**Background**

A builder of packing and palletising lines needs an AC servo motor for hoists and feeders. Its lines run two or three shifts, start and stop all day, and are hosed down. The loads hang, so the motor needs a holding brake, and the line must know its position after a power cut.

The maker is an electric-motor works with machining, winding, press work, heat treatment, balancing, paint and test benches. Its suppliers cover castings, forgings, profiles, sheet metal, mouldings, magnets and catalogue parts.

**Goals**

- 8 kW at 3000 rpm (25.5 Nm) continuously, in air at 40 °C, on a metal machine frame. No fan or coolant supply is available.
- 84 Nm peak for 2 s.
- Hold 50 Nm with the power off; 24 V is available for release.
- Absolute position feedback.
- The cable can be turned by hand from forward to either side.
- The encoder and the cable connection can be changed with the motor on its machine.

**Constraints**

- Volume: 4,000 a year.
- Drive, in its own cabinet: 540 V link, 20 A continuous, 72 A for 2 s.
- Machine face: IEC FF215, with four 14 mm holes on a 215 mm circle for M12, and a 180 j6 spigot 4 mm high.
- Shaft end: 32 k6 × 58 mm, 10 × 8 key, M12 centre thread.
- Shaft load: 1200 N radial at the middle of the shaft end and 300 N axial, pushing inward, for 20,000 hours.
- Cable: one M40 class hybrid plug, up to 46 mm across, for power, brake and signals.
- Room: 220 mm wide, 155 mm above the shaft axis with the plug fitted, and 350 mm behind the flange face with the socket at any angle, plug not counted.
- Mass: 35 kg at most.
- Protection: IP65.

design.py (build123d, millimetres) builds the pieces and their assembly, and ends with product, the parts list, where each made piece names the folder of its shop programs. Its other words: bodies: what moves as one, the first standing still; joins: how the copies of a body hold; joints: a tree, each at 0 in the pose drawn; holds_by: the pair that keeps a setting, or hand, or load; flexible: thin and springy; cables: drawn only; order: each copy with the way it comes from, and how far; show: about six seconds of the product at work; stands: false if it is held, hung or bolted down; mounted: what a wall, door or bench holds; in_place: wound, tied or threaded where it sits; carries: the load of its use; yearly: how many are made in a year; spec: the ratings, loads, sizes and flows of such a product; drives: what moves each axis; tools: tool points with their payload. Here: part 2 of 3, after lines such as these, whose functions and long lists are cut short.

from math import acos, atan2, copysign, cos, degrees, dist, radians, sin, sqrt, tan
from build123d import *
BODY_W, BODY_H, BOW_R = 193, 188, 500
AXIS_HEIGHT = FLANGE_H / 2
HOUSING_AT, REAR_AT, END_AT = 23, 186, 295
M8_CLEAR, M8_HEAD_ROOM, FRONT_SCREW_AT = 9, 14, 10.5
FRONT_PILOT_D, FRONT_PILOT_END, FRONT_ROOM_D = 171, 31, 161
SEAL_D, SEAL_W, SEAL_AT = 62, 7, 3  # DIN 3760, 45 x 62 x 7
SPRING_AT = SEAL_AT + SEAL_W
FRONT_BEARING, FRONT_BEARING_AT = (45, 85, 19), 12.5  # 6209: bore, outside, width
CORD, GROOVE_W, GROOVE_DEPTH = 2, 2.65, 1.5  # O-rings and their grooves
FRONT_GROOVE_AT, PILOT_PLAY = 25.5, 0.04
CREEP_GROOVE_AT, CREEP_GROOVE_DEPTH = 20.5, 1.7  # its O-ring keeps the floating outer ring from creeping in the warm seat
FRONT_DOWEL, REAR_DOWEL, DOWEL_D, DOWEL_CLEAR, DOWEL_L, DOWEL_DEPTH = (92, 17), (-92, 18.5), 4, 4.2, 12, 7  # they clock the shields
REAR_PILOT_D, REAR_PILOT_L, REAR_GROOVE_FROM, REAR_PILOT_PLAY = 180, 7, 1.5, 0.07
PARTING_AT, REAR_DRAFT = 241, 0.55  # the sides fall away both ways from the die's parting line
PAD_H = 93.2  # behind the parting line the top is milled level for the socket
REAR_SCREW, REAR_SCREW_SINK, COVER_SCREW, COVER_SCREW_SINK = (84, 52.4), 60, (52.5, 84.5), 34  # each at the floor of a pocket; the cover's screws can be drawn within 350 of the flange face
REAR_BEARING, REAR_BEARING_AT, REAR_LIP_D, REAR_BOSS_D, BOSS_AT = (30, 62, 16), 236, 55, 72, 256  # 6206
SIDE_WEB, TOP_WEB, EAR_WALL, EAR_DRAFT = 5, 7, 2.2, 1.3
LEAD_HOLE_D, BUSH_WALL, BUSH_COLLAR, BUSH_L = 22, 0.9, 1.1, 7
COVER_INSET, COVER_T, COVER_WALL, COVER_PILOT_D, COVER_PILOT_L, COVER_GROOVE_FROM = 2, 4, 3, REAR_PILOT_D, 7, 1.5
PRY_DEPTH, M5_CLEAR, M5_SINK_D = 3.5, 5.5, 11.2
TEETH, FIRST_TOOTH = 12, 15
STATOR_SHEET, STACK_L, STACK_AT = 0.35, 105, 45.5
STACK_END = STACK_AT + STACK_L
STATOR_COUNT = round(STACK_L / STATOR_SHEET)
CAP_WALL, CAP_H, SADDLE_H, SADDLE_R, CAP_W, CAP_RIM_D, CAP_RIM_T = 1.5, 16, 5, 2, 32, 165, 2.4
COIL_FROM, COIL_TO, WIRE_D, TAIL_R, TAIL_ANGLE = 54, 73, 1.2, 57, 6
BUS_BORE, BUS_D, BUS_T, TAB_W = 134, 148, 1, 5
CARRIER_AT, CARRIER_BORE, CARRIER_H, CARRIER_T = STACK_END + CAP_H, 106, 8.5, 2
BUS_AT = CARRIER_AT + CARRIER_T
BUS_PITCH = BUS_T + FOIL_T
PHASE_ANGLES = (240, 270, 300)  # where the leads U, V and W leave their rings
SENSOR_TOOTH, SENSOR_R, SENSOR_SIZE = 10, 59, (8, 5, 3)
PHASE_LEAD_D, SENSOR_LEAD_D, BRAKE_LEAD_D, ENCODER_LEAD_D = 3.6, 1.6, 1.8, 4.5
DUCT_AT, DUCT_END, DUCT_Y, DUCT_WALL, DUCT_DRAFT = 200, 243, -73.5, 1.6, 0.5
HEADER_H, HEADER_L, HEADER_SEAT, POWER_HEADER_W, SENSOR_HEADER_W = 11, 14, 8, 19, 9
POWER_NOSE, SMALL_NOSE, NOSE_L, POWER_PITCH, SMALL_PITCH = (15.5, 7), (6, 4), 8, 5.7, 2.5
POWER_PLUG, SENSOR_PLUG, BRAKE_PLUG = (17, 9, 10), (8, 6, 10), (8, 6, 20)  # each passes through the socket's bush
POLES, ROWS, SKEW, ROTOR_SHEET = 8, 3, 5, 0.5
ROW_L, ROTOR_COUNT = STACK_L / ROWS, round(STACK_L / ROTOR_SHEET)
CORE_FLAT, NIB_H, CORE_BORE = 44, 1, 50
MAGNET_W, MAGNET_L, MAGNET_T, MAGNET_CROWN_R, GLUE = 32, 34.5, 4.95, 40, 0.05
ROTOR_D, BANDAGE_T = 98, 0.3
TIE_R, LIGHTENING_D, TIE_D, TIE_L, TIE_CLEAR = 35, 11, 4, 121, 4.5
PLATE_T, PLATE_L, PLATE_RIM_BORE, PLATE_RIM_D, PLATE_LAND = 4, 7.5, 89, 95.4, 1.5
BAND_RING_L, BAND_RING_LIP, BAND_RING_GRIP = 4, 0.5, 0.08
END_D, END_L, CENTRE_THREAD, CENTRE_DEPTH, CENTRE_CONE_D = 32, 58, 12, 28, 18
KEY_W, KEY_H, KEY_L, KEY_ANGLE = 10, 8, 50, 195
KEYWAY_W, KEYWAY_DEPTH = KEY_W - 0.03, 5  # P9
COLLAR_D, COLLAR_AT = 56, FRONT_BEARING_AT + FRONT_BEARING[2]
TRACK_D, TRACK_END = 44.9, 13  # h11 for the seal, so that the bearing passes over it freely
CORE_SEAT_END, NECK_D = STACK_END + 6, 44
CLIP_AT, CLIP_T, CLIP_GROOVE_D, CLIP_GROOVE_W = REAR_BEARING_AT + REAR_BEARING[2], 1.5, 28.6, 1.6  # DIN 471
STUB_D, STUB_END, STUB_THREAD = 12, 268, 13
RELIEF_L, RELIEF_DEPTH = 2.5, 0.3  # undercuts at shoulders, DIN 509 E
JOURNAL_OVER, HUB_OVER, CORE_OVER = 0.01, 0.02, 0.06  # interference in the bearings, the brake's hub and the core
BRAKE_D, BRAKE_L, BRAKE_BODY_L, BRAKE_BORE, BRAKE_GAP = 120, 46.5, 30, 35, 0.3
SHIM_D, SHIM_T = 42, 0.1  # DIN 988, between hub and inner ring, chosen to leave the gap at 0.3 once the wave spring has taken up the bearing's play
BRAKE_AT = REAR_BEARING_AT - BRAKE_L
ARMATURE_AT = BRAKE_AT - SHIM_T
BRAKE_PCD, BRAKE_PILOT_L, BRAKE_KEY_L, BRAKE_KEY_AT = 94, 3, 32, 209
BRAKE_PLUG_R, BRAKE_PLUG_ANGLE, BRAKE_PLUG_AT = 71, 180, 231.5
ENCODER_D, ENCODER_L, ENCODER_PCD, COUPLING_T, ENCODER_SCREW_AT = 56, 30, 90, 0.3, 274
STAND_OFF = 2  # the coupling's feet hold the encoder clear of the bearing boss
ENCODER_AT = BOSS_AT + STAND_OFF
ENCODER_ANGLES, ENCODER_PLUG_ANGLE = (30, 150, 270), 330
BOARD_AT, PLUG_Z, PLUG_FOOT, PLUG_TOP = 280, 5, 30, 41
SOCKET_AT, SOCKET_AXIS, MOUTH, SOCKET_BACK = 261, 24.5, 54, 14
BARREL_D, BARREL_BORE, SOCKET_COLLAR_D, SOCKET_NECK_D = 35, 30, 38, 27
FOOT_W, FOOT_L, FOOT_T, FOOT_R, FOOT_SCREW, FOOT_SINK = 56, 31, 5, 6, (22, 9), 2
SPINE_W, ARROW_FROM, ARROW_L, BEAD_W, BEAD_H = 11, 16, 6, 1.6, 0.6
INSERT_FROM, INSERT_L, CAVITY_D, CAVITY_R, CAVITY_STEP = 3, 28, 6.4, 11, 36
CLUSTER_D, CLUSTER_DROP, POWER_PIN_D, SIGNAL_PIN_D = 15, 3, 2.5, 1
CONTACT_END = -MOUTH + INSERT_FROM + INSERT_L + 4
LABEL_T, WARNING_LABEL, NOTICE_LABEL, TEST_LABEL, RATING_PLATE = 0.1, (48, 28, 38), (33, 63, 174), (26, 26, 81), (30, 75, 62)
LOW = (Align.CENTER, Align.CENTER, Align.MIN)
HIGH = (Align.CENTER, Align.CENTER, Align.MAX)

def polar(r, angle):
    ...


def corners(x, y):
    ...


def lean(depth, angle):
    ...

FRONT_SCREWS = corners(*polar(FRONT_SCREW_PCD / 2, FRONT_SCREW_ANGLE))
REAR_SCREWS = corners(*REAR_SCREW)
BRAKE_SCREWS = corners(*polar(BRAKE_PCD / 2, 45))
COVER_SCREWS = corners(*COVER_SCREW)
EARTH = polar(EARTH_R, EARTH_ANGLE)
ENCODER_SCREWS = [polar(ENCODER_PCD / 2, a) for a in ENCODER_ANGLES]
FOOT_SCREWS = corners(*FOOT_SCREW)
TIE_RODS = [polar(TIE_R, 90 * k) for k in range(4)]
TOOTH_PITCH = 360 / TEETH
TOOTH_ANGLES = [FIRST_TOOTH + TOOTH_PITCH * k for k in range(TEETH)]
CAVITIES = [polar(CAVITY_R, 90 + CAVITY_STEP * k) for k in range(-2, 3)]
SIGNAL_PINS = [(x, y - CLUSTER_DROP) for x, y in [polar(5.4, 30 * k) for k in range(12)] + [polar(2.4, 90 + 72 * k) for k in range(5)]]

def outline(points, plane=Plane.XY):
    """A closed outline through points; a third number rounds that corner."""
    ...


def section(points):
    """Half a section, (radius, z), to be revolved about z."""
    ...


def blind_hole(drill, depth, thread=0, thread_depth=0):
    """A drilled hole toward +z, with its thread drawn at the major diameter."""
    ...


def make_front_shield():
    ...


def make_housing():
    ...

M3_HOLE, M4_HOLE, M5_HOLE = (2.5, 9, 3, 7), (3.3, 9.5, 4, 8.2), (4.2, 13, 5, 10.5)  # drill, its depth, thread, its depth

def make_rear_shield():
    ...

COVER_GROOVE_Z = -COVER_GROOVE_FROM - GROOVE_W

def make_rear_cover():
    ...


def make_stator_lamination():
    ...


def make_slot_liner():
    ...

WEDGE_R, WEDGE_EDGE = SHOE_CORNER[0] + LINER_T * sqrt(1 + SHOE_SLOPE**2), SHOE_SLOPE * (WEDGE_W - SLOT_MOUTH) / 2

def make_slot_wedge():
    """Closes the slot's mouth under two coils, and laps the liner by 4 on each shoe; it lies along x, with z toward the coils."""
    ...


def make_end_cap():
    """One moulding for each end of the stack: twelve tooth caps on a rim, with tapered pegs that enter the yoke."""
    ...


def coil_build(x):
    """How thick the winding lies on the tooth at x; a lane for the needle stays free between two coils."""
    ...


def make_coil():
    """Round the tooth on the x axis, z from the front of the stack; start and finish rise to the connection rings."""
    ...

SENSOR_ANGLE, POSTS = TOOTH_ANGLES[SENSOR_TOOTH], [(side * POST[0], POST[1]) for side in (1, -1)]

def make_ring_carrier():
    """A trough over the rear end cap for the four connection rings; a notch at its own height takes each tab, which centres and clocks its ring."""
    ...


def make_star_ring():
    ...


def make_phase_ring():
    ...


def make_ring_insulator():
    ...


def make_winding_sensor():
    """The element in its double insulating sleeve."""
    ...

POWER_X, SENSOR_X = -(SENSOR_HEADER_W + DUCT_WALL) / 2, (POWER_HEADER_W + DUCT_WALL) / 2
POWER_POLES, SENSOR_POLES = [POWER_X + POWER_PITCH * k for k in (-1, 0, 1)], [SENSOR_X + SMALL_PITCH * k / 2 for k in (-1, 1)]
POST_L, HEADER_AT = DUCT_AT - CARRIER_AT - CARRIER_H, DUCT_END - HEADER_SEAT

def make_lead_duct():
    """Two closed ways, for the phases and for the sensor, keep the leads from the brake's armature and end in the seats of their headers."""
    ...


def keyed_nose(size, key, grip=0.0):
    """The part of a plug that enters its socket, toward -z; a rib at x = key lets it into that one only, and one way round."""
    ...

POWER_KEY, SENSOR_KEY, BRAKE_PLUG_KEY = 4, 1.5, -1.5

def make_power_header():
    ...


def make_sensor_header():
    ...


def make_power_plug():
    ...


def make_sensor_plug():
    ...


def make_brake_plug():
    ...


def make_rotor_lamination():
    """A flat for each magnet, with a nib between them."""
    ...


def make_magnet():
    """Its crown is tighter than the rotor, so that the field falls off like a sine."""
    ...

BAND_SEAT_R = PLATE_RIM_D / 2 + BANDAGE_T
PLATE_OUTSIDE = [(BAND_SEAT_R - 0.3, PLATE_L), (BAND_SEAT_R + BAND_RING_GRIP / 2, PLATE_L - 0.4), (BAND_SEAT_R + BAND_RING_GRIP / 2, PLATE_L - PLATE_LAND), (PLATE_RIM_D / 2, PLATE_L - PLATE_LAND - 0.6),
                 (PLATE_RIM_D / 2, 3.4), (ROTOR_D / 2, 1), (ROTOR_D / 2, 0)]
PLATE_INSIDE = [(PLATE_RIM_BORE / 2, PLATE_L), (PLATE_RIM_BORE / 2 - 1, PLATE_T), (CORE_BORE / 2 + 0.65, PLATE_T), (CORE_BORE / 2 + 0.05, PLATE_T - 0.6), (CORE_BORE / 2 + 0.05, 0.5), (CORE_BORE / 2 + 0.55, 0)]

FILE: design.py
def make_rotor_end_plate():
    """Its rim carries the bandage's edge and takes the balancing cuts."""
    with BuildPart() as plate:
        revolve(section(PLATE_OUTSIDE + PLATE_INSIDE[::-1]), Axis.Z)
        with Locations(TIE_RODS):
            Hole(TIE_CLEAR / 2)
    return plate.part


def make_bandage():
    edge = [(r, -z) for r, z in [(PLATE_RIM_D / 2, PLATE_L - PLATE_LAND - 0.6), *PLATE_OUTSIDE[4:6]]]
    inside = edge + [(r, STACK_L - z) for r, z in reversed(edge)]
    with BuildPart() as bandage:
        revolve(section(inside + [(r + BANDAGE_T, z) for r, z in reversed(inside)]), Axis.Z)
    return bandage.part


BAND_RING_R, BAND_RING_FROM, BAND_RING_TO = ROTOR_D / 2 + BANDAGE_T, PLATE_L - BAND_RING_L, PLATE_L + BAND_RING_LIP
BAND_RING_INSIDE = [(BAND_SEAT_R + 0.3, BAND_RING_FROM), (BAND_SEAT_R, BAND_RING_FROM + 0.5), (BAND_SEAT_R, PLATE_L), (PLATE_RIM_BORE / 2 + 0.5, PLATE_L), (PLATE_RIM_BORE / 2 + 0.5, BAND_RING_TO)]


def make_bandage_ring():
    with BuildPart() as ring:
        revolve(section(BAND_RING_INSIDE + [(BAND_RING_R, BAND_RING_TO), (BAND_RING_R, BAND_RING_FROM)]), Axis.Z)
    return ring.part


# Diameters of the shaft: diameter, from, to, lead-in (depth, length), ground
DRIVE_END = [(END_D + JOURNAL_OVER, -END_L, 0, (1, 1), True),
             (TRACK_D, 0, TRACK_END, (0.7, 2), True),
             (FRONT_BEARING[0] + JOURNAL_OVER, TRACK_END, COLLAR_AT, ((FRONT_BEARING[0] + JOURNAL_OVER - TRACK_D) / 2 + RELIEF_DEPTH, 1), True),
             (COLLAR_D, COLLAR_AT, COLLAR_AT + 3, (0.5, 0.5), False)]
REAR_END = [(STUB_D - 0.01, STUB_END, BOSS_AT, (0.5, 0.5), True),
            (REAR_BEARING[0] + JOURNAL_OVER, BOSS_AT, REAR_BEARING_AT - 1, (0.8, 0.8), True),
            (BRAKE_BORE + HUB_OVER, REAR_BEARING_AT - 1, ARMATURE_AT, (0.8, 0.8), True),
            (NECK_D, ARMATURE_AT, CORE_SEAT_END, (0.5, 0.5), False),
            (CORE_BORE + CORE_OVER, CORE_SEAT_END, STACK_AT - PLATE_T, (1, 1), True),
            (COLLAR_D, STACK_AT - PLATE_T, COLLAR_AT + 2, (0.5, 0.5), False)]
KEYWAYS = [(END_D, -END_L / 2, KEY_L), (BRAKE_BORE, BRAKE_KEY_AT, BRAKE_KEY_L)]  # diameter, middle, length
CENTRE_HOLE = [(CENTRE_CONE_D / 2, 0), (6.5, 4.4), (6.5, 8), (CENTRE_THREAD / 2, 8.2)]  # radius, depth


def stepped(steps, stock=0.0, relieved=True):
    """The contour over a row of diameters: each starts with a chamfer, and a ground one ends in an undercut."""
    points = []
    for d, start, end, (deep, long), ground in steps:
        r, way, over = d / 2, 1 if end > start else -1, stock * ground
        if not points or r - deep > points[-1][0] + 0.01:
            points.append((r - deep, start))
        points.append((r + over, start + way * long * (1 + over / deep)))
        if ground and relieved:
            points += [(r + over, end - way * (RELIEF_L + 4 * over)), (r - RELIEF_DEPTH, end - way * (RELIEF_L - 4 * RELIEF_DEPTH)), (r - RELIEF_DEPTH, end)]
        else:
            points.append((r + over, end))
    return points


def make_shaft():
    with BuildPart() as shaft:
        revolve(section([(0, -END_L), *stepped(DRIVE_END)[:-1], *stepped(REAR_END)[-2::-1], (0, STUB_END)]), Axis.Z)
        revolve(section([(CLIP_GROOVE_D / 2, CLIP_AT), (NECK_D, CLIP_AT), (NECK_D, CLIP_AT + CLIP_GROOVE_W), (CLIP_GROOVE_D / 2, CLIP_AT + CLIP_GROOVE_W)]), Axis.Z, mode=Mode.SUBTRACT)
        with Locations((0, 0, -END_L)):
            add(blind_hole(10.2, CENTRE_DEPTH + 7, CENTRE_THREAD, CENTRE_DEPTH), mode=Mode.SUBTRACT)
        revolve(section([(r, depth - END_L) for r, depth in [(0, 0), *CENTRE_HOLE, (0, CENTRE_HOLE[-1][1])]]), Axis.Z, mode=Mode.SUBTRACT)
        with Locations(Location((0, 0, STUB_END), (180, 0, 0))):
            add(blind_hole(3.3, STUB_THREAD + 3, 4, STUB_THREAD), mode=Mode.SUBTRACT)
            Cone(3.3, 0, 3.3 / tan(radians(30)), align=LOW, mode=Mode.SUBTRACT)
        for d, middle, length in KEYWAYS:
            with BuildSketch(Plane.YZ.offset(d / 2 - KEYWAY_DEPTH)):
                with Locations((0, middle)):
                    SlotOverall(length, KEYWAY_W, rotation=90)
            extrude(amount=KEY_H, mode=Mode.SUBTRACT)
    return shaft.part


def parallel_key(length):
    with BuildPart() as key:
        with BuildSketch(Plane.YZ):
            SlotOverall(length, KEY_W, rotation=90)
        extrude(amount=KEY_H)
        chamfer(key.faces().filter_by(Axis.X).edges(), 0.5)
    return key.part


def make_key():
    return parallel_key(KEY_L)


def make_brake_key():
    return parallel_key(BRAKE_KEY_L)


# ---------------------------------------------------------------- bearings, seals, brake and encoder

def inner_ring(bore, outside, width):
    """The inner ring with the row of balls."""
    pitch, ball = (bore + outside) / 4, 0.3 * (outside - bore)
    with BuildPart() as ring:
        revolve(section([(bore / 2, 0, 1), (pitch - 0.3 * ball, 0), (pitch - 0.3 * ball, width), (bore / 2, width, 1)]), Axis.Z)
        with Locations((0, 0, width / 2)), PolarLocations(pitch, 9, 20):
            Sphere(ball / 2)
    return ring.part


def outer_ring(bore, outside, width):
    """The outer ring with its two seals."""
    pitch, ball = (bore + outside) / 4, 0.3 * (outside - bore)
    land, lip = pitch + 0.3 * ball, pitch - 0.3 * ball + 0.05
    with BuildPart() as ring:
        revolve(section([(outside / 2, 0, 1), (outside / 2, width, 1), (land, width), (land, width - 0.5), (lip, width - 0.5), (lip, width - 1.7), (land, width - 1.7),
                         (land, 1.7), (lip, 1.7), (lip, 0.5), (land, 0.5), (land, 0)]), Axis.Z)
        with Locations((0, 0, width / 2)):
            Torus(pitch, ball / 2 + 0.05, mode=Mode.SUBTRACT)
    return ring.part


def make_front_bearing_inner():
    return inner_ring(*FRONT_BEARING)


def make_front_bearing_outer():
    return outer_ring(*FRONT_BEARING)


def make_rear_bearing_inner():
    return inner_ring(*REAR_BEARING)


def make_rear_bearing_outer():
    return outer_ring(*REAR_BEARING)


def make_shaft_seal():
    """z = 0 is its closed back. The open side and the sprung lip face outward, against oil and water; grease lies between the two lips."""
    r, lip = SEAL_D / 2 + 0.1, TRACK_D / 2 - 0.2
    with BuildPart() as seal:
        revolve(section([(r - 0.6, 0), (r, 0.6), (r, SEAL_W - 0.8), (r - 0.6, SEAL_W), (r - 2, SEAL_W), (r - 2, 1.8), (lip + 3, 1.8), (lip + 3, SEAL_W - 0.8), (lip + 1, SEAL_W - 0.8), (lip, SEAL_W - 2),
                         (lip + 1.5, 1.8), (lip + 0.15, 0.7), (lip + 0.15, 0.3), (lip + 1.5, 0)]), Axis.Z)
    return seal.part


def make_wave_spring():
    """Four waves, 114 N/mm; 4.7 high when free, and drawn fitted, 0.2 into the bearing."""
    strip, high = 0.8, FRONT_BEARING_AT - SPRING_AT + 0.2
    rims = [Edge.make_spline([Vector(*polar(r, 7.5 * k), (high - strip) * sin(radians(15 * k)) ** 2) for k in range(48)], periodic=True) for r in (FRONT_BEARING[1] / 2 - 5, FRONT_BEARING[1] / 2 - 0.3)]
    with BuildPart() as spring:
        add(Solid.extrude(Face.make_surface_from_curves(*rims), (0, 0, strip)))
    return spring.part


def make_bearing_shim():
    with BuildPart() as shim:
        with BuildSketch():
            Circle(SHIM_D / 2)
            Circle(REAR_BEARING[0] / 2 + 0.05, mode=Mode.SUBTRACT)
        extrude(amount=SHIM_T)
    return shim.part


def make_circlip():
    r = CLIP_GROOVE_D / 2
    with BuildPart() as clip:
        with BuildSketch():
            with Locations((-0.7, 0)):
                Circle(r + 2.8)
            with Locations((r + 2.4, 3), (r + 2.4, -3)):
                Circle(2.4)
                Circle(1, mode=Mode.SUBTRACT)
            Circle(r, mode=Mode.SUBTRACT)
            Rectangle(2 * r, 1.6, align=(Align.MIN, Align.CENTER), mode=Mode.SUBTRACT)
        extrude(amount=CLIP_T)
    return clip.part


def o_ring(bore, cord=CORD):
    with BuildPart() as ring:
        Torus((bore + cord) / 2, cord / 2)
    return ring.part


FOOT_RING, FOOT_CORD = 25, 1.5


def make_front_o_ring():
    return o_ring(FRONT_PILOT_D - 2 * GROOVE_DEPTH)


def make_rear_o_ring():
    return o_ring(REAR_PILOT_D - 2 * GROOVE_DEPTH)


def make_bearing_o_ring():
    return o_ring(FRONT_BEARING[1])


def make_socket_o_ring():
    return o_ring(FOOT_RING, FOOT_CORD)


BRAKE_POLE_Z, BRAKE_PLUG_Z, BRAKE_THREAD = BRAKE_L - BRAKE_BODY_L, BRAKE_PLUG_AT - BRAKE_AT, 12


def make_brake_body():
    """Magnet, coil and two pole rings, with a keyed socket on top; its back clamps the rear bearing's outer ring."""
    r, bore = BRAKE_D / 2 - 0.02, REAR_LIP_D / 2
    with BuildPart() as body:
        revolve(section([(bore, BRAKE_POLE_Z), (bore + 14, BRAKE_POLE_Z), (bore + 14, BRAKE_POLE_Z + 2), (r - 8, BRAKE_POLE_Z + 2), (r - 8, BRAKE_POLE_Z), (r, BRAKE_POLE_Z),
                         (r, BRAKE_L - 0.6), (r - 0.6, BRAKE_L), (bore, BRAKE_L)]), Axis.Z)
        with Locations((0, BRAKE_PLUG_R + 5, BRAKE_PLUG_Z)):
            Box(12, BRAKE_PLUG_R + 7 - r, 18, align=(Align.CENTER, Align.MAX, Align.MAX))
        add(Pos(0, BRAKE_PLUG_R, BRAKE_PLUG_Z) * keyed_nose(SMALL_NOSE, BRAKE_PLUG_KEY), mode=Mode.SUBTRACT)
        with Locations([(x, y, BRAKE_L) for x, y in BRAKE_SCREWS]):
            Cylinder(3, BRAKE_THREAD + 1, align=HIGH, mode=Mode.SUBTRACT)
    return body.part


def make_brake_armature():
    """Hub, flat spring and armature disc, drawn released; the hub is shrunk on over its key, and its end bears through the shim on the rear bearing's inner ring."""
    r, bore, disc = BRAKE_D / 2 - 1, BRAKE_BORE / 2, BRAKE_POLE_Z - BRAKE_GAP
    with BuildPart() as armature:
        revolve(section([(bore + 0.6, 0), (bore + 8, 0), (bore + 8, 4), (r - 6, 4), (r - 6, disc - 7), (r - 10, disc - 7), (r - 10, disc - 6), (r, disc - 6), (r, disc), (bore + 14, disc), (bore + 14, disc - 6),
                         (bore + 8, disc - 6), (bore + 8, BRAKE_L - 3), (bore + 2.5, BRAKE_L - 1), (bore + 2.5, BRAKE_L), (bore, BRAKE_L), (bore, 0.6)]), Axis.Z)
        Box(bore + KEY_H - KEYWAY_DEPTH + 0.3, KEY_W, BRAKE_L - 4, align=(Align.MIN, Align.CENTER, Align.MIN), mode=Mode.SUBTRACT)
        with Locations((0, 0, 4)), PolarLocations(r - 13, 3, 60):
            Cylinder(3.5, 1.5, align=HIGH)
    return armature.part


# In the encoder z counts from the underside of its spring coupling
BOARD_Z, ENCODER_SHAFT_D = BOARD_AT - ENCODER_AT, 18


def make_encoder_body():
    """Bearing housing on a three-armed spring coupling that gives 0.5 either way, with a keyed socket on top and a rim round the board."""
    arm = ENCODER_PCD / 2 - ENCODER_D / 2
    with BuildPart() as body:
        with BuildSketch():
            Circle(ENCODER_D / 2 + 1)
            with PolarLocations(ENCODER_PCD / 2 - arm / 2, 3, ENCODER_ANGLES[0]):
                SlotCenterToCenter(arm, 9)
            Circle(ENCODER_D / 2 - 4, mode=Mode.SUBTRACT)
        extrude(amount=COUPLING_T)
        with Locations(ENCODER_SCREWS):
            Cylinder(4, STAND_OFF, align=HIGH)
            Cylinder(1.7, 4 * STAND_OFF, mode=Mode.SUBTRACT)
        r, bore = ENCODER_D / 2, ENCODER_SHAFT_D / 2 + 0.02
        revolve(section([(r - 4, COUPLING_T), (r, COUPLING_T), (r, ENCODER_L), (r - 1.5, ENCODER_L), (r - 1.5, BOARD_Z), (r - 4, BOARD_Z), (r - 4, BOARD_Z - 6), (bore, BOARD_Z - 6), (bore, 3), (r - 4, 3)]), Axis.Z)
        with Locations(Location((0, r - 2, PLUG_Z), (-90, 0, 0))):
            Box(16, 9, 9, align=LOW)
        add(Pos(0, 0, PLUG_Z) * plug_nose(), mode=Mode.SUBTRACT)
    return body.part


def plug_nose(grip=0.0):
    """Twelve poles in two rows, with a key on one side."""
    with BuildPart() as nose:
        with BuildSketch(Plane.XZ.offset(-PLUG_FOOT)):
            Rectangle(13 + grip, 5 + grip)
            with Locations((2, 3)):
                Rectangle(3, 1)
        extrude(amount=-5)
    return nose.part


def make_encoder_plug():
    with BuildPart() as plug:
        add(plug_nose(0.04))
        with Locations((0, PLUG_FOOT + 5, 0)):
            Box(15, PLUG_TOP - PLUG_FOOT - 5, 7, align=(Align.CENTER, Align.MIN, Align.CENTER))
    return plug.part


def make_encoder_shaft():
    """Hollow shaft with the code disc; the central screw draws its floor onto the motor's stub."""
    r, floor, seat = ENCODER_SHAFT_D / 2, STUB_END - ENCODER_AT, ENCODER_SCREW_AT - ENCODER_AT
    with BuildPart() as shaft:
        revolve(section([(STUB_D / 2 + 0.5, 1), (r + 2, 1), (r + 2, 2.9), (r, 2.9), (r, BOARD_Z - 5.9), (r + 2, BOARD_Z - 5.9), (r + 2, BOARD_Z - 3), (ENCODER_D / 2 - 6, BOARD_Z - 3), (ENCODER_D / 2 - 6, BOARD_Z - 2),
                         (r - 2, BOARD_Z - 2), (r - 2, ENCODER_L), (4.5, ENCODER_L), (4.5, seat), (TIE_CLEAR / 2, seat), (TIE_CLEAR / 2, floor), (STUB_D / 2, floor), (STUB_D / 2, 1.5)]), Axis.Z)
    return shaft.part


def make_encoder_board():
    with BuildPart() as board:
        with BuildSketch():
            Circle(ENCODER_D / 2 - 1.55)
            Circle(ENCODER_SHAFT_D / 2 - 1, mode=Mode.SUBTRACT)
        extrude(amount=1.6)
        with Locations((0, 0, 1.6)):
            with PolarLocations(17, 2, 90):
                Box(9, 9, 1.4, align=LOW)
            with PolarLocations(18, 4, 30):
                Box(5, 4, 1.6, align=LOW)
    return board.part


def make_socket_bush():
    """Keeps the leads off the edge of their hole; z = 0 is the underside of its collar."""
    r, bore = LEAD_HOLE_D / 2 + 0.1, LEAD_HOLE_D / 2 - BUSH_WALL
    with BuildPart() as bush:
        revolve(section([(bore, BUSH_COLLAR, 0.5), (r + 1, BUSH_COLLAR), (r + 1, 0), (r, 0), (r, 1 - BUSH_L), (r - 0.5, -BUSH_L), (bore, -BUSH_L)]), Axis.Z)
    return bush.part


LUG_T, LUG_L, WASHER_T = 1, 16, 0.5


def make_earth_lug():
    with BuildPart() as lug:
        with BuildSketch():
            Circle(5)
            Rectangle(5, LUG_L, align=(Align.CENTER, Align.MIN))
            Circle(2.65, mode=Mode.SUBTRACT)
        extrude(amount=LUG_T)
        with BuildSketch(Plane.XZ.offset(-LUG_L)):
            with Locations((0, 2.7)):
                Circle(2.7)
        extrude(amount=7)
    return lug.part


def make_earth_washer():
    with BuildPart() as washer:
        with BuildSketch():
            Circle(5)
            Circle(2.65, mode=Mode.SUBTRACT)
        extrude(amount=WASHER_T)
    return washer.part


# ---------------------------------------------------------------- socket and labels

def along_socket(y):
    """The plane across the barrel at y; its normal points to the rear, its y down."""
    return Plane((0, y, SOCKET_AXIS), x_dir=(1, 0, 0), z_dir=(0, 1, 0))


def on_socket(points):
    return [(x, -y) for x, y in points]


def make_socket_foot():
    with BuildPart() as foot:
        with BuildSketch():
            RectangleRounded(FOOT_W, FOOT_L, FOOT_R)
        extrude(amount=FOOT_T)
        fillet(foot.faces().sort_by(Axis.Z)[-1].edges(), 1)
        Hole(LEAD_HOLE_D / 2)
        # Each screw sits on a step that is open to its corner
        with BuildSketch(Plane.XY.offset(FOOT_T)):
            with Locations(corners(FOOT_SCREW[0] + FOOT_R - 0.3, FOOT_SCREW[1] + FOOT_R - 0.3)):
                RectangleRounded(2 * FOOT_R + 8, 2 * FOOT_R + 8, 4.3)
        extrude(amount=-FOOT_SINK, mode=Mode.SUBTRACT)
        with Locations(FOOT_SCREWS):
            Hole(TIE_CLEAR / 2)
        Cylinder(FOOT_RING / 2 + 1.75, 1.15, align=LOW, mode=Mode.SUBTRACT)  # for O-ring and bush
    return foot.part


def make_socket_shell():
    r, collar, neck, bore = BARREL_D / 2, SOCKET_COLLAR_D / 2, SOCKET_NECK_D / 2, BARREL_BORE / 2
    with BuildPart() as leg:
        revolve(section([(0, FOOT_T), (neck, FOOT_T), (neck, FOOT_T + 2), (r - 0.6, FOOT_T + 10, 12), (r - 0.6, SOCKET_AXIS + r), (0, SOCKET_AXIS + r)]), Axis.Z)
        split(bisect_by=Plane((0, 0, SOCKET_AXIS), z_dir=(0, 1, -1)))
        split(bisect_by=Plane.XZ.offset(-SOCKET_BACK))
    with BuildPart() as bead:
        with Locations(along_socket(SOCKET_BACK - 2)):
            Cylinder(r + BEAD_H, MOUTH, align=HIGH)
        with Locations(Plane((0, 0, SOCKET_AXIS), x_dir=(1, 0, 0), z_dir=(0, -1, 1))):
            Box(MOUTH, MOUTH, BEAD_W, align=LOW, mode=Mode.INTERSECT)
    with BuildPart() as room:
        with Locations(along_socket(0)):
            Cylinder(bore, MOUTH, align=HIGH)
        with Locations((0, 0, SOCKET_AXIS)):
            Sphere(bore - 0.1)
        split(bisect_by=Plane.XZ.offset(1.5 - SOCKET_BACK))
        Cylinder(LEAD_HOLE_D / 2 - 0.1, SOCKET_AXIS, align=LOW)
    with BuildPart() as shell:
        # Faceted barrel with a flat spine, mitred onto the leg
        with BuildSketch(along_socket(12 - MOUTH)):
            RegularPolygon(r + 0.2, 20, rotation=9)
            with Locations((0, 1 - r)):
                Rectangle(SPINE_W, 3)
        extrude(amount=MOUTH - 12 + SOCKET_BACK)
        extrude(outline([(0, 0), (collar, 0), (collar, SOCKET_AXIS + collar), (0, SOCKET_AXIS)], Plane.YZ), collar, both=True, mode=Mode.SUBTRACT)
        add(leg.part)
        # A bead along the mitre, and a raised arrow on the spine, by which the plug is lined up
        add(bead.part)
        arrow = ARROW_FROM - MOUTH
        extrude(outline([(0, arrow), (ARROW_L / 2, arrow + ARROW_L), (-ARROW_L / 2, arrow + ARROW_L)], Plane.XY.offset(SOCKET_AXIS + r)), 1.2, dir=(0, 0, 1))
        # Quick-lock collar at the mouth
        mouth = [(0, 0), (r - 0.4, 0), (r, 0.5), (r, 2), (r + 0.8, 2.6), (r + 0.8, 4.5), (r - 0.3, 5), (r - 0.3, 6.5), (collar, 7), (collar, 9.5), (r - 0.3, 10), (r - 0.3, 11), (collar - 0.5, 11.2), (collar - 0.5, 13), (0, 13)]
        revolve(along_socket(-MOUTH) * section(mouth), Axis((0, 0, SOCKET_AXIS), (0, 1, 0)))
        with Locations(along_socket(-MOUTH)), Locations((r, 0, 0), (-r, 0, 0)):
            Box(3, 2.5, 4.5, align=LOW, mode=Mode.SUBTRACT)
        add(room.part, mode=Mode.SUBTRACT)
    return shell.part


def make_socket_insert():
    with BuildPart() as insert:
        with Locations(along_socket(INSERT_FROM - MOUTH)):
            Cylinder(BARREL_BORE / 2, INSERT_L, align=LOW)
            with Locations(on_socket(CAVITIES)):
                Cylinder(CAVITY_D / 2, 14, align=LOW, mode=Mode.SUBTRACT)
                Cylinder(POWER_PIN_D / 2, INSERT_L, align=LOW, mode=Mode.SUBTRACT)
            with Locations((0, CLUSTER_DROP)):
                Cylinder(CLUSTER_D / 2, INSERT_L, align=LOW, mode=Mode.SUBTRACT)
                Cylinder(CLUSTER_D / 2 + 2, 12, align=LOW, mode=Mode.SUBTRACT)
    return insert.part


def make_signal_insert():
    with BuildPart() as insert:
        with BuildSketch(along_socket(INSERT_FROM - MOUTH + 4)):
            with Locations((0, CLUSTER_DROP)):
                Circle(CLUSTER_D / 2)
            with Locations(on_socket(SIGNAL_PINS)):
                Circle(SIGNAL_PIN_D / 2, mode=Mode.SUBTRACT)
        extrude(amount=INSERT_L - 4)
    return insert.part


def contact_pin(d, length):
    with BuildPart() as pin:
        revolve(section([(0, 0), (d / 2, 0, 0.4 * d), (d / 2, length), (0, length)]), Axis.Z)
    return pin.part


def make_power_contact():
    return contact_pin(POWER_PIN_D, CONTACT_END + MOUTH - INSERT_FROM - 1)


def make_signal_contact():
    return contact_pin(SIGNAL_PIN_D, CONTACT_END + MOUTH - INSERT_FROM - 1)


def flat_label(across, along, radius):
    with BuildPart() as label:
        with BuildSketch():
            RectangleRounded(across, along, radius)
        extrude(amount=LABEL_T)
    return label.part


def make_warning_label():
    return flat_label(*WARNING_LABEL[:2], 2)


def make_notice_label():
    return flat_label(*NOTICE_LABEL[:2], 2)


def make_test_label():
    with BuildPart() as label:
        Cylinder(TEST_LABEL[0] / 2, LABEL_T, align=LOW)
    return label.part


def make_rating_plate():
    """Follows the bow of the side; its origin is the middle of its back."""
    with BuildPart() as plate:
        with BuildSketch(Plane.YZ.offset(-1)):
            RectangleRounded(*RATING_PLATE[:2], 2)
        extrude(amount=2)
        with Locations((BOW_R, 0, 0)):
            Cylinder(BOW_R + LABEL_T, BODY_H, mode=Mode.INTERSECT)
            Cylinder(BOW_R, BODY_H, mode=Mode.SUBTRACT)
    return plate.part


# ---------------------------------------------------------------- screws, nuts and pins

SOCKET_HEADS = {3: (5.5, 2.5), 4: (7, 3), 5: (8.5, 4), 6: (10, 5), 8: (13, 6)}  # ISO 4762: head, key


def cap_screw(d, length):
    head, key = SOCKET_HEADS[d]
    with BuildPart() as screw:
        revolve(section([(0, -length), (0.42 * d, -length), (d / 2, 0.08 * d - length), (d / 2, 0), (head / 2, 0), (head / 2, 0.9 * d), (head / 2 - 0.09 * d, d), (0, d)]), Axis.Z)
        with BuildSketch(Plane.XY.offset(d)):
            RegularPolygon(key / 2, 6, major_radius=False)
        extrude(amount=-0.55 * d, mode=Mode.SUBTRACT)
    return screw.part


def make_front_screw():
    return cap_screw(8, 30)


def make_rear_screw():
    return cap_screw(6, 65)


def make_cover_screw():
    d, length = M5_HOLE[2], COVER_T + COVER_SCREW_SINK + TOP_WEB
    with BuildPart() as screw:
        revolve(section([(0, -length), (0.42 * d, -length), (d / 2, 0.08 * d - length), (d / 2, (d - M5_SINK_D) / 2), (M5_SINK_D / 2, 0), (0, 0)]), Axis.Z)
        with BuildSketch():
            RegularPolygon(1.5, 6, major_radius=False)
        extrude(amount=-1.9, mode=Mode.SUBTRACT)
    return screw.part


def make_brake_screw():
    return cap_screw(6, 16)


def make_earth_screw():
    return cap_screw(5, 10)


def make_encoder_screw():
    return cap_screw(4, 16)


def make_coupling_screw():
    return cap_screw(3, 8)


def make_button_screw():
    with BuildPart() as screw:
        revolve(section([(0, -10), (1.6, -10), (2, -9.6), (2, 0), (3.8, 0), (3.8, 0.7), (2.2, 2.2, 2), (0, 2.2)]), Axis.Z)
        with BuildSketch(Plane.XY.offset(2.2)):
            RegularPolygon(1.25, 6, major_radius=False)
        extrude(amount=-1.4, mode=Mode.SUBTRACT)
    return screw.part


def make_tie_rod():
    with BuildPart() as rod:
        Cylinder(TIE_D / 2, TIE_L, align=HIGH)
        chamfer(rod.edges().filter_by(GeomType.CIRCLE), 0.4)
    return rod.part


def make_tie_nut():
    with BuildPart() as nut:
        with BuildSketch():
            RegularPolygon(3.5, 6, major_radius=False)
            Circle(TIE_D / 2, mode=Mode.SUBTRACT)
        extrude(amount=3.2)
    return nut.part


def make_dowel():
    with BuildPart() as pin:
        Cylinder(DOWEL_D / 2, DOWEL_L, align=LOW)
        chamfer(pin.edges().filter_by(GeomType.CIRCLE), 0.1 * DOWEL_D)
    return pin.part


# ---------------------------------------------------------------- assembly

MOTOR = Plane((0, 0, AXIS_HEIGHT), x_dir=(-1, 0, 0), z_dir=(0, 1, 0)).location
SOCKET = Pos(0, SOCKET_AT, AXIS_HEIGHT + PAD_H)
SWIVEL_HEIGHT = AXIS_HEIGHT + PAD_H + FOOT_T
TURNED_OVER = Rot(180, 0, 0)
SENSOR_AT = STACK_END + SADDLE_H + coil_build(SENSOR_R)


def at(station, place=(0, 0), angle=0):
    return MOTOR * Rot(0, 0, angle) * Pos(*place, station)


def on_rotor(station, place=(0, 0), angle=0):
    return at(station, place, KEY_ANGLE + angle)


def on_top(label):
    return Pos(0, label[2], AXIS_HEIGHT + BODY_H / 2)


def in_insert(place):
    return SOCKET * along_socket(INSERT_FROM - MOUTH + 1).location * Pos(place[0], -place[1], 0)


def row_angle(row):
    return SKEW * (row - (ROWS - 1) / 2)


if __name__ == "__main__":
    stator_lamination, rotor_lamination, magnet = make_stator_lamination(), make_rotor_lamination(), make_magnet()
    liner, wedge, end_cap, coil = make_slot_liner(), make_slot_wedge(), make_end_cap(), make_coil()
    phase_ring, insulator, end_plate, bandage_ring = make_phase_ring(), make_ring_insulator(), make_rotor_end_plate(), make_bandage_ring()
    tie_rod, tie_nut, dowel, power_contact, signal_contact = make_tie_rod(), make_tie_nut(), make_dowel(), make_power_contact(), make_signal_contact()
    front_screw, rear_screw, brake_screw, rear_o_ring = make_front_screw(), make_rear_screw(), make_brake_screw(), make_rear_o_ring()
    button_screw, cover_screw, coupling_screw = make_button_screw(), make_cover_screw(), make_coupling_screw()
    assembly = Compound(children=[
        at(HOUSING_AT) * make_housing(),  # Housing-1
        at(0) * make_front_shield(),  # Front shield-1
        at(REAR_AT) * make_rear_shield(),  # Rear shield-1
        at(END_AT) * make_rear_cover(),  # Rear cover-1

        *[at(FRONT_SCREW_AT, p) * TURNED_OVER * front_screw for p in FRONT_SCREWS],  # Front screw
        *[at(END_AT - REAR_SCREW_SINK, p) * rear_screw for p in REAR_SCREWS],  # Rear screw
        *[at(END_AT + COVER_T, p) * cover_screw for p in COVER_SCREWS],  # Cover screw
        *[at(station - DOWEL_L / 2, p) * dowel for station, p in ((HOUSING_AT, FRONT_DOWEL), (REAR_AT, REAR_DOWEL))],  # Dowel
        at(FRONT_GROOVE_AT + GROOVE_W / 2) * make_front_o_ring(),  # Front O-ring-1
        at(REAR_AT + REAR_GROOVE_FROM + GROOVE_W / 2) * rear_o_ring,  # Rear O-ring-1
        at(END_AT + COVER_GROOVE_Z + GROOVE_W / 2) * rear_o_ring,  # Rear O-ring-2
        *[at(STACK_AT + STATOR_SHEET * k) * stator_lamination for k in range(STATOR_COUNT)],  # Stator lamination
        *[at(STACK_AT, angle=a - TOOTH_PITCH / 2) * liner for a in TOOTH_ANGLES],  # Slot liner
        at(STACK_AT) * TURNED_OVER * end_cap,  # End cap-1
        at(STACK_END) * end_cap,  # End cap-2
        *[at(STACK_AT, angle=a) * coil for a in TOOTH_ANGLES],  # Coil
        *[at(STACK_AT + STACK_L / 2, (WEDGE_R, 0), a - TOOTH_PITCH / 2) * Rot(0, 90, 0) * wedge for a in TOOTH_ANGLES],  # Slot wedge
        at(SENSOR_AT, (SENSOR_R, 0), SENSOR_ANGLE) * Rot(0, -TOOTH_PITCH / 2, 0) * make_winding_sensor(),  # Winding sensor-1
        at(CARRIER_AT) * make_ring_carrier(),  # Ring carrier-1
        at(BUS_AT) * make_star_ring(),  # Star ring-1
        *[at(BUS_AT + BUS_T + BUS_PITCH * k) * insulator for k in range(4)],  # Ring insulator
        *[at(BUS_AT + BUS_PITCH * (k + 1), angle=a) * phase_ring for k, a in enumerate(PHASE_ANGLES)],  # Phase ring
        at(DUCT_AT, (0, DUCT_Y)) * make_lead_duct(),  # Lead duct-1
        at(HEADER_AT, (POWER_X, DUCT_Y)) * make_power_header(),  # Power header-1
        at(HEADER_AT, (SENSOR_X, DUCT_Y)) * make_sensor_header(),  # Sensor header-1
        at(HEADER_AT + HEADER_L, (POWER_X, DUCT_Y)) * make_power_plug(),  # Power plug-1
        at(HEADER_AT + HEADER_L, (SENSOR_X, DUCT_Y)) * make_sensor_plug(),  # Sensor plug-1
        on_rotor(0) * make_shaft(),  # Shaft-1
        on_rotor(-END_L / 2, (END_D / 2 - KEYWAY_DEPTH, 0)) * make_key(),  # Key-1
        on_rotor(BRAKE_KEY_AT, (BRAKE_BORE / 2 - KEYWAY_DEPTH, 0)) * make_brake_key(),  # Brake key-1
        *[on_rotor(STACK_AT + ROTOR_SHEET * k, angle=row_angle(k * ROWS // ROTOR_COUNT)) * rotor_lamination for k in range(ROTOR_COUNT)],  # Rotor lamination
        *[on_rotor(STACK_AT + ROW_L * (row + 0.5) - MAGNET_L / 2, (CORE_FLAT + GLUE, 0), row_angle(row) + 360 / POLES * k) * magnet for row in range(ROWS) for k in range(POLES)],  # Magnet
        on_rotor(STACK_AT) * TURNED_OVER * end_plate,  # Rotor end plate-1
        on_rotor(STACK_END) * end_plate,  # Rotor end plate-2
        *[on_rotor((STACK_AT + STACK_END + TIE_L) / 2, p) * tie_rod for p in TIE_RODS],  # Tie rod
        *[on_rotor(STACK_AT - PLATE_T, p) * TURNED_OVER * tie_nut for p in TIE_RODS],  # Tie nut
        *[on_rotor(STACK_END + PLATE_T, p) * tie_nut for p in TIE_RODS],  # Tie nut
        on_rotor(STACK_AT) * make_bandage(),  # Bandage-1
        on_rotor(STACK_AT) * TURNED_OVER * bandage_ring,  # Bandage ring-1
        on_rotor(STACK_END) * bandage_ring,  # Bandage ring-2
        on_rotor(FRONT_BEARING_AT) * make_front_bearing_inner(),  # Front bearing inner-1
        at(FRONT_BEARING_AT) * make_front_bearing_outer(),  # Front bearing outer-1
        on_rotor(REAR_BEARING_AT) * make_rear_bearing_inner(),  # Rear bearing inner-1
        at(REAR_BEARING_AT) * make_rear_bearing_outer(),  # Rear bearing outer-1
        on_rotor(REAR_BEARING_AT - SHIM_T) * make_bearing_shim(),  # Bearing shim-1
        on_rotor(CLIP_AT) * make_circlip(),  # Circlip-1
        at(SEAL_AT + SEAL_W) * TURNED_OVER * make_shaft_seal(),  # Shaft seal-1
        at(CREEP_GROOVE_AT + GROOVE_W / 2) * make_bearing_o_ring(),  # Bearing O-ring-1
        at(SPRING_AT) * make_wave_spring(),  # Wave spring-1
        at(BRAKE_AT, angle=BRAKE_PLUG_ANGLE - 90) * make_brake_body(),  # Brake body-1
        on_rotor(ARMATURE_AT) * make_brake_armature(),  # Brake armature-1
        *[at(PARTING_AT, p) * brake_screw for p in BRAKE_SCREWS],  # Brake screw
        at(BRAKE_PLUG_AT, (0, BRAKE_PLUG_R), BRAKE_PLUG_ANGLE - 90) * make_brake_plug(),  # Brake plug-1
        at(ENCODER_AT, angle=ENCODER_PLUG_ANGLE - 90) * make_encoder_body(),  # Encoder body-1
        at(BOARD_AT) * make_encoder_board(),  # Encoder board-1
        on_rotor(ENCODER_AT) * make_encoder_shaft(),  # Encoder shaft-1
        on_rotor(ENCODER_SCREW_AT) * make_encoder_screw(),  # Encoder screw-1
        *[at(ENCODER_AT + COUPLING_T, p) * coupling_screw for p in ENCODER_SCREWS],  # Coupling screw
        at(ENCODER_AT + PLUG_Z, angle=ENCODER_PLUG_ANGLE - 90) * make_encoder_plug(),  # Encoder plug-1
        at(BOSS_AT, EARTH) * make_earth_lug(),  # Earth lug-1
        at(BOSS_AT + LUG_T, EARTH) * make_earth_washer(),  # Earth washer-1
        at(BOSS_AT + LUG_T + WASHER_T, EARTH) * make_earth_screw(),  # Earth screw-1
        SOCKET * make_socket_bush(),  # Socket bush-1
        SOCKET * Pos(0, 0, 0.4) * make_socket_o_ring(),  # Socket O-ring-1
        SOCKET * make_socket_foot(),  # Socket foot-1
        SOCKET * make_socket_shell(),  # Socket shell-1
        SOCKET * make_socket_insert(),  # Socket insert-1
        SOCKET * make_signal_insert(),  # Signal insert-1
        *[in_insert(p) * power_contact for p in CAVITIES[:4]],  # Power contact
        *[in_insert(p) * signal_contact for p in SIGNAL_PINS],  # Signal contact
        *[SOCKET * Pos(*p, FOOT_T - FOOT_SINK) * button_screw for p in FOOT_SCREWS],  # Button screw
        on_top(WARNING_LABEL) * make_warning_label(),  # Warning label-1
        on_top(NOTICE_LABEL) * make_notice_label(),  # Notice label-1
        on_top(TEST_LABEL) * make_test_label(),  # Test label-1
        at(RATING_PLATE[2], (-BODY_W / 2, 0)) * make_rating_plate(),  # Rating plate-1
    ])


# ---------------------------------------------------------------- product

def copies(name, count, first=1):
    return [f"{name}-{k}" for k in range(first, first + count)]


def made(folder, material, finish):
    return {"folder": folder, "material": material, "finish": finish}


def bought(name, material, finish, **more):
    return {"bought": name, "material": material, "finish": finish, **more}


def put(names, way=None, travel=None):
    names = [names] if isinstance(names, str) else names
    return {"put": names, "from": way, "travel": travel} if way else {"put": names}


def world(point):
    return [round(v, 2) for v in (MOTOR * Pos(*point)).position]


def lead(d, finish, route):
    """A lead along a route in the motor's frame, bent at each corner to 3.3 times its diameter."""
    route = [Vector(world(p)) for p in route]
    ways = [(b - a).normalized() for a, b in zip(route, route[1:])]
    through = [(route[0], ways[0])]
    for corner, before, after in zip(route[1:], ways, ways[1:]):
        reach = lean(3.3 * d, before.get_angle(after) / 2)
        through += [(corner - before * reach, before), (corner + after * reach, after)]
    through.append((route[-1], ways[-1]))
    return {"d": d, "finish": finish, "through": [["elbow" if p.Z > SWIVEL_HEIGHT else "frame", [round(v, 2) for v in p], [round(v, 3) for v in way]] for p, way in through]}


def to_contact(place, station):
    """The last leg of a lead: up through the socket's neck at this station, then forward into a contact."""
    x, y = -place[0], PAD_H + SOCKET_AXIS + place[1]
    return [(x, y, station), (x, y, SOCKET_AT + CONTACT_END)]


def loop(r, angles, first, last):
    """Corners round the encoder at radius r, from the first station to the last."""
    return [(*polar(r, a), first + (last - first) * k / (len(angles) - 1)) for k, a in enumerate(angles)]


def phase_tail(k):
    """From its tab, across the ring carrier and through the duct into the header."""
    tab, pole, top = polar(TAIL_R, PHASE_ANGLES[k]), (POWER_POLES[k], DUCT_Y), BUS_AT + BUS_PITCH * (k + 1) + BUS_T
    return [(*tab, top), (*tab, top + 11), (*pole, DUCT_AT - 11), (*pole, HEADER_AT)]


def sensor_tail(k):
    """Up the chimney, and wide of the phase leads into the duct."""
    r, pole, level = TAIL_R + (0.5 - k) * (SENSOR_LEAD_D + 0.2), (SENSOR_POLES[k], DUCT_Y), CARRIER_AT + CARRIER_H + 6 + SMALL_PITCH * k
    chimney = polar(r, SENSOR_ANGLE)
    return [(*chimney, STACK_END + SADDLE_H + coil_build(r) + SENSOR_SIZE[2]), (*chimney, level), (*polar(BUS_D / 2, SENSOR_ANGLE - 8), level), (*pole, level), (*pole, HEADER_AT)]


def phase_lead(k, x, station):
    plug, r, rear = HEADER_AT + HEADER_L + POWER_PLUG[2], 70 - 6 * k, 272 + 5 * k
    neck = [(x, r - 2, station)] + [(x, PAD_H + 8, station)] * (k == 0)  # U stays upright until it is through the foot
    return [(POWER_POLES[k], DUCT_Y, plug), (POWER_POLES[k], DUCT_Y, rear), *loop(r, (230, 195, 160, 125), rear, station), *neck, *to_contact(CAVITIES[k], station)]


def sensor_lead(k, contact):
    plug, r, rear, station = HEADER_AT + HEADER_L + SENSOR_PLUG[2], 78, 270 - 2.5 * k, SOCKET_AT - 5 - 2.5 * k
    return [(SENSOR_POLES[k], DUCT_Y, plug), (SENSOR_POLES[k], DUCT_Y, rear), *loop(r, (-60, -30, 0), rear, rear), *loop(r, (30, 60), rear - 6, station),
            (-SIGNAL_PINS[contact][0], r - 2, station), *to_contact(SIGNAL_PINS[contact], station)]


def brake_lead(k, contact):
    pole, plug, r, station = (-BRAKE_PLUG_R, SMALL_PITCH * (0.5 - k)), BRAKE_PLUG_AT + BRAKE_PLUG[2], 76 - 3 * k, SOCKET_AT - 7.5
    return [(*pole, plug), (*pole, plug + 6.5 + 2.5 * k), *loop(r, (150, 120), plug + 4 + 2 * k, station), (-SIGNAL_PINS[contact][0], r - 2, station), *to_contact(SIGNAL_PINS[contact], station)]


PHASE_FINISHES = ("red plastic", "blue plastic", "black plastic")
NECK_PLACES = [(-7, SOCKET_AT - 2), (-6.5, SOCKET_AT + 3), (0, SOCKET_AT + 6.5)]  # where U, V and W rise through the bush
LUG_AT, PLUG_AT = BOSS_AT + 2.7, ENCODER_AT + PLUG_Z
EARTH_LEAD = [(EARTH[0], EARTH[1] + LUG_L, LUG_AT), (EARTH[0], 24, LUG_AT), (42, 58, SOCKET_AT + 2), (6, 69, SOCKET_AT + 3), *to_contact(CAVITIES[3], SOCKET_AT + 3)]
ENCODER_LEAD = [(*polar(PLUG_TOP, ENCODER_PLUG_ANGLE), PLUG_AT), (*polar(65, ENCODER_PLUG_ANGLE), PLUG_AT), *loop(60, (10, 50), PLUG_AT + 3, SOCKET_AT), (0, 56, SOCKET_AT), *to_contact(SIGNAL_PINS[12], SOCKET_AT)]

FROM_FRONT, FROM_REAR, FROM_ABOVE = [0, -1, 0], [0, 1, 0], [0, 0, 1]
KEY_SIDE = [-cos(radians(KEY_ANGLE)), 0, sin(radians(KEY_ANGLE))]
PLUG_SIDE = [-cos(radians(ENCODER_PLUG_ANGLE)), 0, sin(radians(ENCODER_PLUG_ANGLE))]
STATOR_SHEETS, ROTOR_SHEETS, MAGNETS = copies("Stator lamination", STATOR_COUNT), copies("Rotor lamination", ROTOR_COUNT), copies("Magnet", POLES * ROWS)
COILS, LINERS, WEDGES = copies("Coil", TEETH), copies("Slot liner", TEETH), copies("Slot wedge", TEETH)
SOCKET_ELBOW = ["Socket shell-1", "Socket insert-1", "Signal insert-1", *copies("Power contact", 4), *copies("Signal contact", len(SIGNAL_PINS))]
BLACK, PLASTIC = "#3b3a40 paint", "PBT-GF30 V0"
WINDING_PLASTIC = "PPS-GF40"
SLOT_FILM = "PET faced with aramid paper, class F"  # 155 C; plain PET ends at about 130
BRAKE_UNIT = "permanent-magnet holding brake 24 V 25 W 60 Nm, 120 x 46.5, bore 35, with keyed 2-pole socket"
ENCODER_UNIT = "sine-cosine absolute encoder 56 mm, 7 to 12 V 0.1 A, blind hollow shaft 12, to 120 C"
SOCKET_UNIT = "angled hybrid flange socket M40 class, 4 power contacts 630 V 36 A and 17 signal contacts, IP67"
FRONT_UNIT, REAR_UNIT = "ball bearing 6209-2RS C3, 45 x 85 x 19, grease and seals for 150 C", "ball bearing 6206-2RS C3, 30 x 62 x 16, grease and seals for 150 C"

product = {
    "name": "Frame 100 AC servo motor, 8 kW, with brake and encoder",
    "yearly": 4000,
    "pieces": {
        "Housing": made("housing", "aluminium 6063-T6", BLACK),
        "Front shield": made("front_shield", "aluminium A380", "aluminium"),  # the face is bare, but the edge is painted like the housing
        "Rear shield": made("rear_shield", "aluminium A380", BLACK),
        "Rear cover": made("rear_cover", "aluminium A380", BLACK),
        "Stator lamination": made("stator_lamination", "electrical steel M270-35A", "steel"),
        "Slot liner": {**made("slot_liner", SLOT_FILM, "#e8dfc2 plastic"), "flexible": True},
        "Slot wedge": made("slot_wedge", WINDING_PLASTIC, "black plastic"),
        "End cap": made("end_cap", WINDING_PLASTIC, "black plastic"),
        "Ring carrier": made("ring_carrier", WINDING_PLASTIC, "black plastic"),
        "Lead duct": made("lead_duct", PLASTIC, "black plastic"),
        "Star ring": made("star_ring", "copper", "copper"),
        "Phase ring": made("phase_ring", "copper", "copper"),
        "Ring insulator": made("ring_insulator", SLOT_FILM, "#e8dfc2 plastic"),
        "Shaft": made("shaft", "steel C45", "steel"),
        "Rotor lamination": made("rotor_lamination", "electrical steel M400-50A", "steel"),
        "Rotor end plate": made("rotor_end_plate", "aluminium 6061-T6", "aluminium"),
        "Bandage ring": made("bandage_ring", "aluminium 6061-T6", "aluminium"),
        "Coil": bought("enamelled copper winding wire 1.18, class H, 80 turns", "copper", "copper", grams=217),
        "Bandage": bought("woven glass-fibre bandage tape, wound 0.3 thick and soaked in epoxy", "fabric", "#b9b27a plastic", grams=18, flexible=True),
        "Magnet": bought("NdFeB magnet N38UH, bread loaf 32 x 34.5 x 4.95, nickel plated", "NdFeB", "nickel", grams=32),
        "Winding sensor": bought("PT1000 winding temperature sensor in a double sleeve, with 2 double-insulated PTFE leads: reinforced insulation, tested at 4 kV", "ceramic", "white plastic", grams=0.3),
        "Front bearing inner": bought(FRONT_UNIT, "bearing steel 100Cr6", "steel", grams=200),
        "Front bearing outer": bought(FRONT_UNIT, "bearing steel 100Cr6", "steel", grams=220),
        "Rear bearing inner": bought(REAR_UNIT, "bearing steel 100Cr6", "steel", grams=95),
        "Rear bearing outer": bought(REAR_UNIT, "bearing steel 100Cr6", "steel", grams=105),
        "Wave spring": bought("wave spring washer for an 85 bearing, 84.4 x 75 x 0.8, 4.7 free, 250 N at 2.5", "spring steel", "blackened steel", flexible=True),
        "Bearing shim": bought("shim ring DIN 988 30 x 42 x 0.1", "spring steel", "steel"),
        "Circlip": bought("circlip DIN 471 30 x 1.5", "spring steel", "blackened steel", flexible=True),
        "Shaft seal": bought("radial shaft seal DIN 3760 AS 45 x 62 x 7 FKM, greased", "rubber FKM", "#5a3526 rubber", grams=16),
        "Front O-ring": {"bought": "ORING 168x2", "material": "rubber FKM"},
        "Rear O-ring": {"bought": "ORING 177x2", "material": "rubber FKM"},
        "Bearing O-ring": {"bought": "ORING 85x2", "material": "rubber FKM"},
        "Socket O-ring": {"bought": "ORING 25x1.5", "material": "rubber FKM"},
        "Brake body": bought(BRAKE_UNIT, "steel", "zinc steel", grams=1950,
                             threads=[{"male": False, "d": 6, "pitch": 1, "from": [x, y, BRAKE_L], "to": [x, y, BRAKE_L - BRAKE_THREAD]} for x, y in BRAKE_SCREWS]),
        "Brake armature": bought(BRAKE_UNIT, "steel", "blackened steel", grams=1000),
        "Encoder body": bought(ENCODER_UNIT, "aluminium", "aluminium", grams=130),
        "Encoder shaft": bought(ENCODER_UNIT, "stainless steel 303", "steel", grams=45),
        "Encoder board": bought(ENCODER_UNIT, "FR4", "#1c7a4a plastic", grams=10),
        "Encoder plug": bought("keyed 12-pole encoder plug, crimp contacts", "PA6", "white plastic", grams=2),
        "Earth lug": bought("crimp ring terminal M5, 4 to 6 mm2", "copper", "tin", grams=2),
        "Power header": bought("keyed 3-pole power header, pitch 5.7, crimp contacts for 4 mm2, 630 V 36 A, to 125 C", "PA6-GF30 V0", "white plastic", grams=6),
        "Power plug": bought("keyed 3-pole power plug, pitch 5.7, crimp contacts for 4 mm2, 630 V 36 A, to 125 C", "PA6-GF30 V0", "white plastic", grams=6),
        "Sensor header": bought("keyed 2-pole header, pitch 2.5, crimp contacts, 3 A, to 125 C", "PA6-GF30 V0", "white plastic", grams=1.5),
        "Sensor plug": bought("keyed 2-pole plug, pitch 2.5, coding A, crimp contacts, 3 A, to 125 C", "PA6-GF30 V0", "white plastic", grams=1),
        "Brake plug": bought("keyed 2-pole plug, pitch 2.5, coding B, crimp contacts, 3 A, to 125 C", "PA6-GF30 V0", "white plastic", grams=1.5),
        "Socket bush": bought("silicone cable grommet, push-in, for a 22 hole", "silicone", "black rubber"),
        "Socket foot": bought(SOCKET_UNIT, "zinc", BLACK, grams=40),
        "Socket shell": bought(SOCKET_UNIT, "zinc", "nickel", grams=140),
        "Socket insert": bought(SOCKET_UNIT, "PA6-GF30 V0", "#a8283c plastic", grams=16),
        "Signal insert": bought(SOCKET_UNIT, "PA6-GF30 V0", "#f0e8da plastic", grams=6),
        "Power contact": bought(SOCKET_UNIT, "brass", "silver", grams=1.4),
        "Signal contact": bought(SOCKET_UNIT, "brass", "gold", grams=0.2),
        "Key": bought("parallel key DIN 6885 A 10 x 8 x 50", "steel C45", "steel"),
        "Brake key": bought("parallel key DIN 6885 A 10 x 8 x 32", "steel C45", "steel"),
        "Front screw": {"bought": "ISO4762 M8x30", "finish": "zinc steel"},
        "Rear screw": {"bought": "ISO4762 M6x65"},
        "Cover screw": {"bought": "ISO10642 M5x45", "finish": BLACK},
        "Brake screw": {"bought": "ISO4762 M6x16"},
        "Earth screw": {"bought": "ISO4762 M5x10"},
        "Earth washer": {"bought": "DIN137 M5"},
        "Encoder screw": {"bought": "ISO4762 M4x16"},
        "Coupling screw": {"bought": "ISO4762 M3x8"},
        "Button screw": {"bought": "ISO7380 M4x10", "finish": BLACK},
        "Tie rod": {"bought": "ROD M4x121"},
        "Tie nut": {"bought": "ISO4032 M4"},
        "Dowel": {"bought": "ISO2338 4x12"},
        "Warning label": bought("self-adhesive film label 48 x 28, printed with the hot-surface sign ISO 7010 W017", "PET", "white plastic"),
        "Notice label": bought("blank self-adhesive film label 63 x 33", "PET", "#ee6478 plastic"),
        "Test label": bought("blank self-adhesive film label, round 26", "PET", "#f0e84a plastic"),
        "Rating plate": bought("blank self-adhesive film label 75 x 30", "PET", "white plastic"),
    },
    "bodies": {
        "frame": ["Housing-1"],
        "rotor": ["Shaft-1", "Key-1", "Brake key-1", *ROTOR_SHEETS, *MAGNETS, *copies("Rotor end plate", 2), *copies("Tie rod", 4), *copies("Tie nut", 8), "Bandage-1", *copies("Bandage ring", 2),
                  "Front bearing inner-1", "Rear bearing inner-1", "Bearing shim-1", "Circlip-1", "Brake armature-1", "Encoder shaft-1", "Encoder screw-1"],
        "elbow": SOCKET_ELBOW,
    },
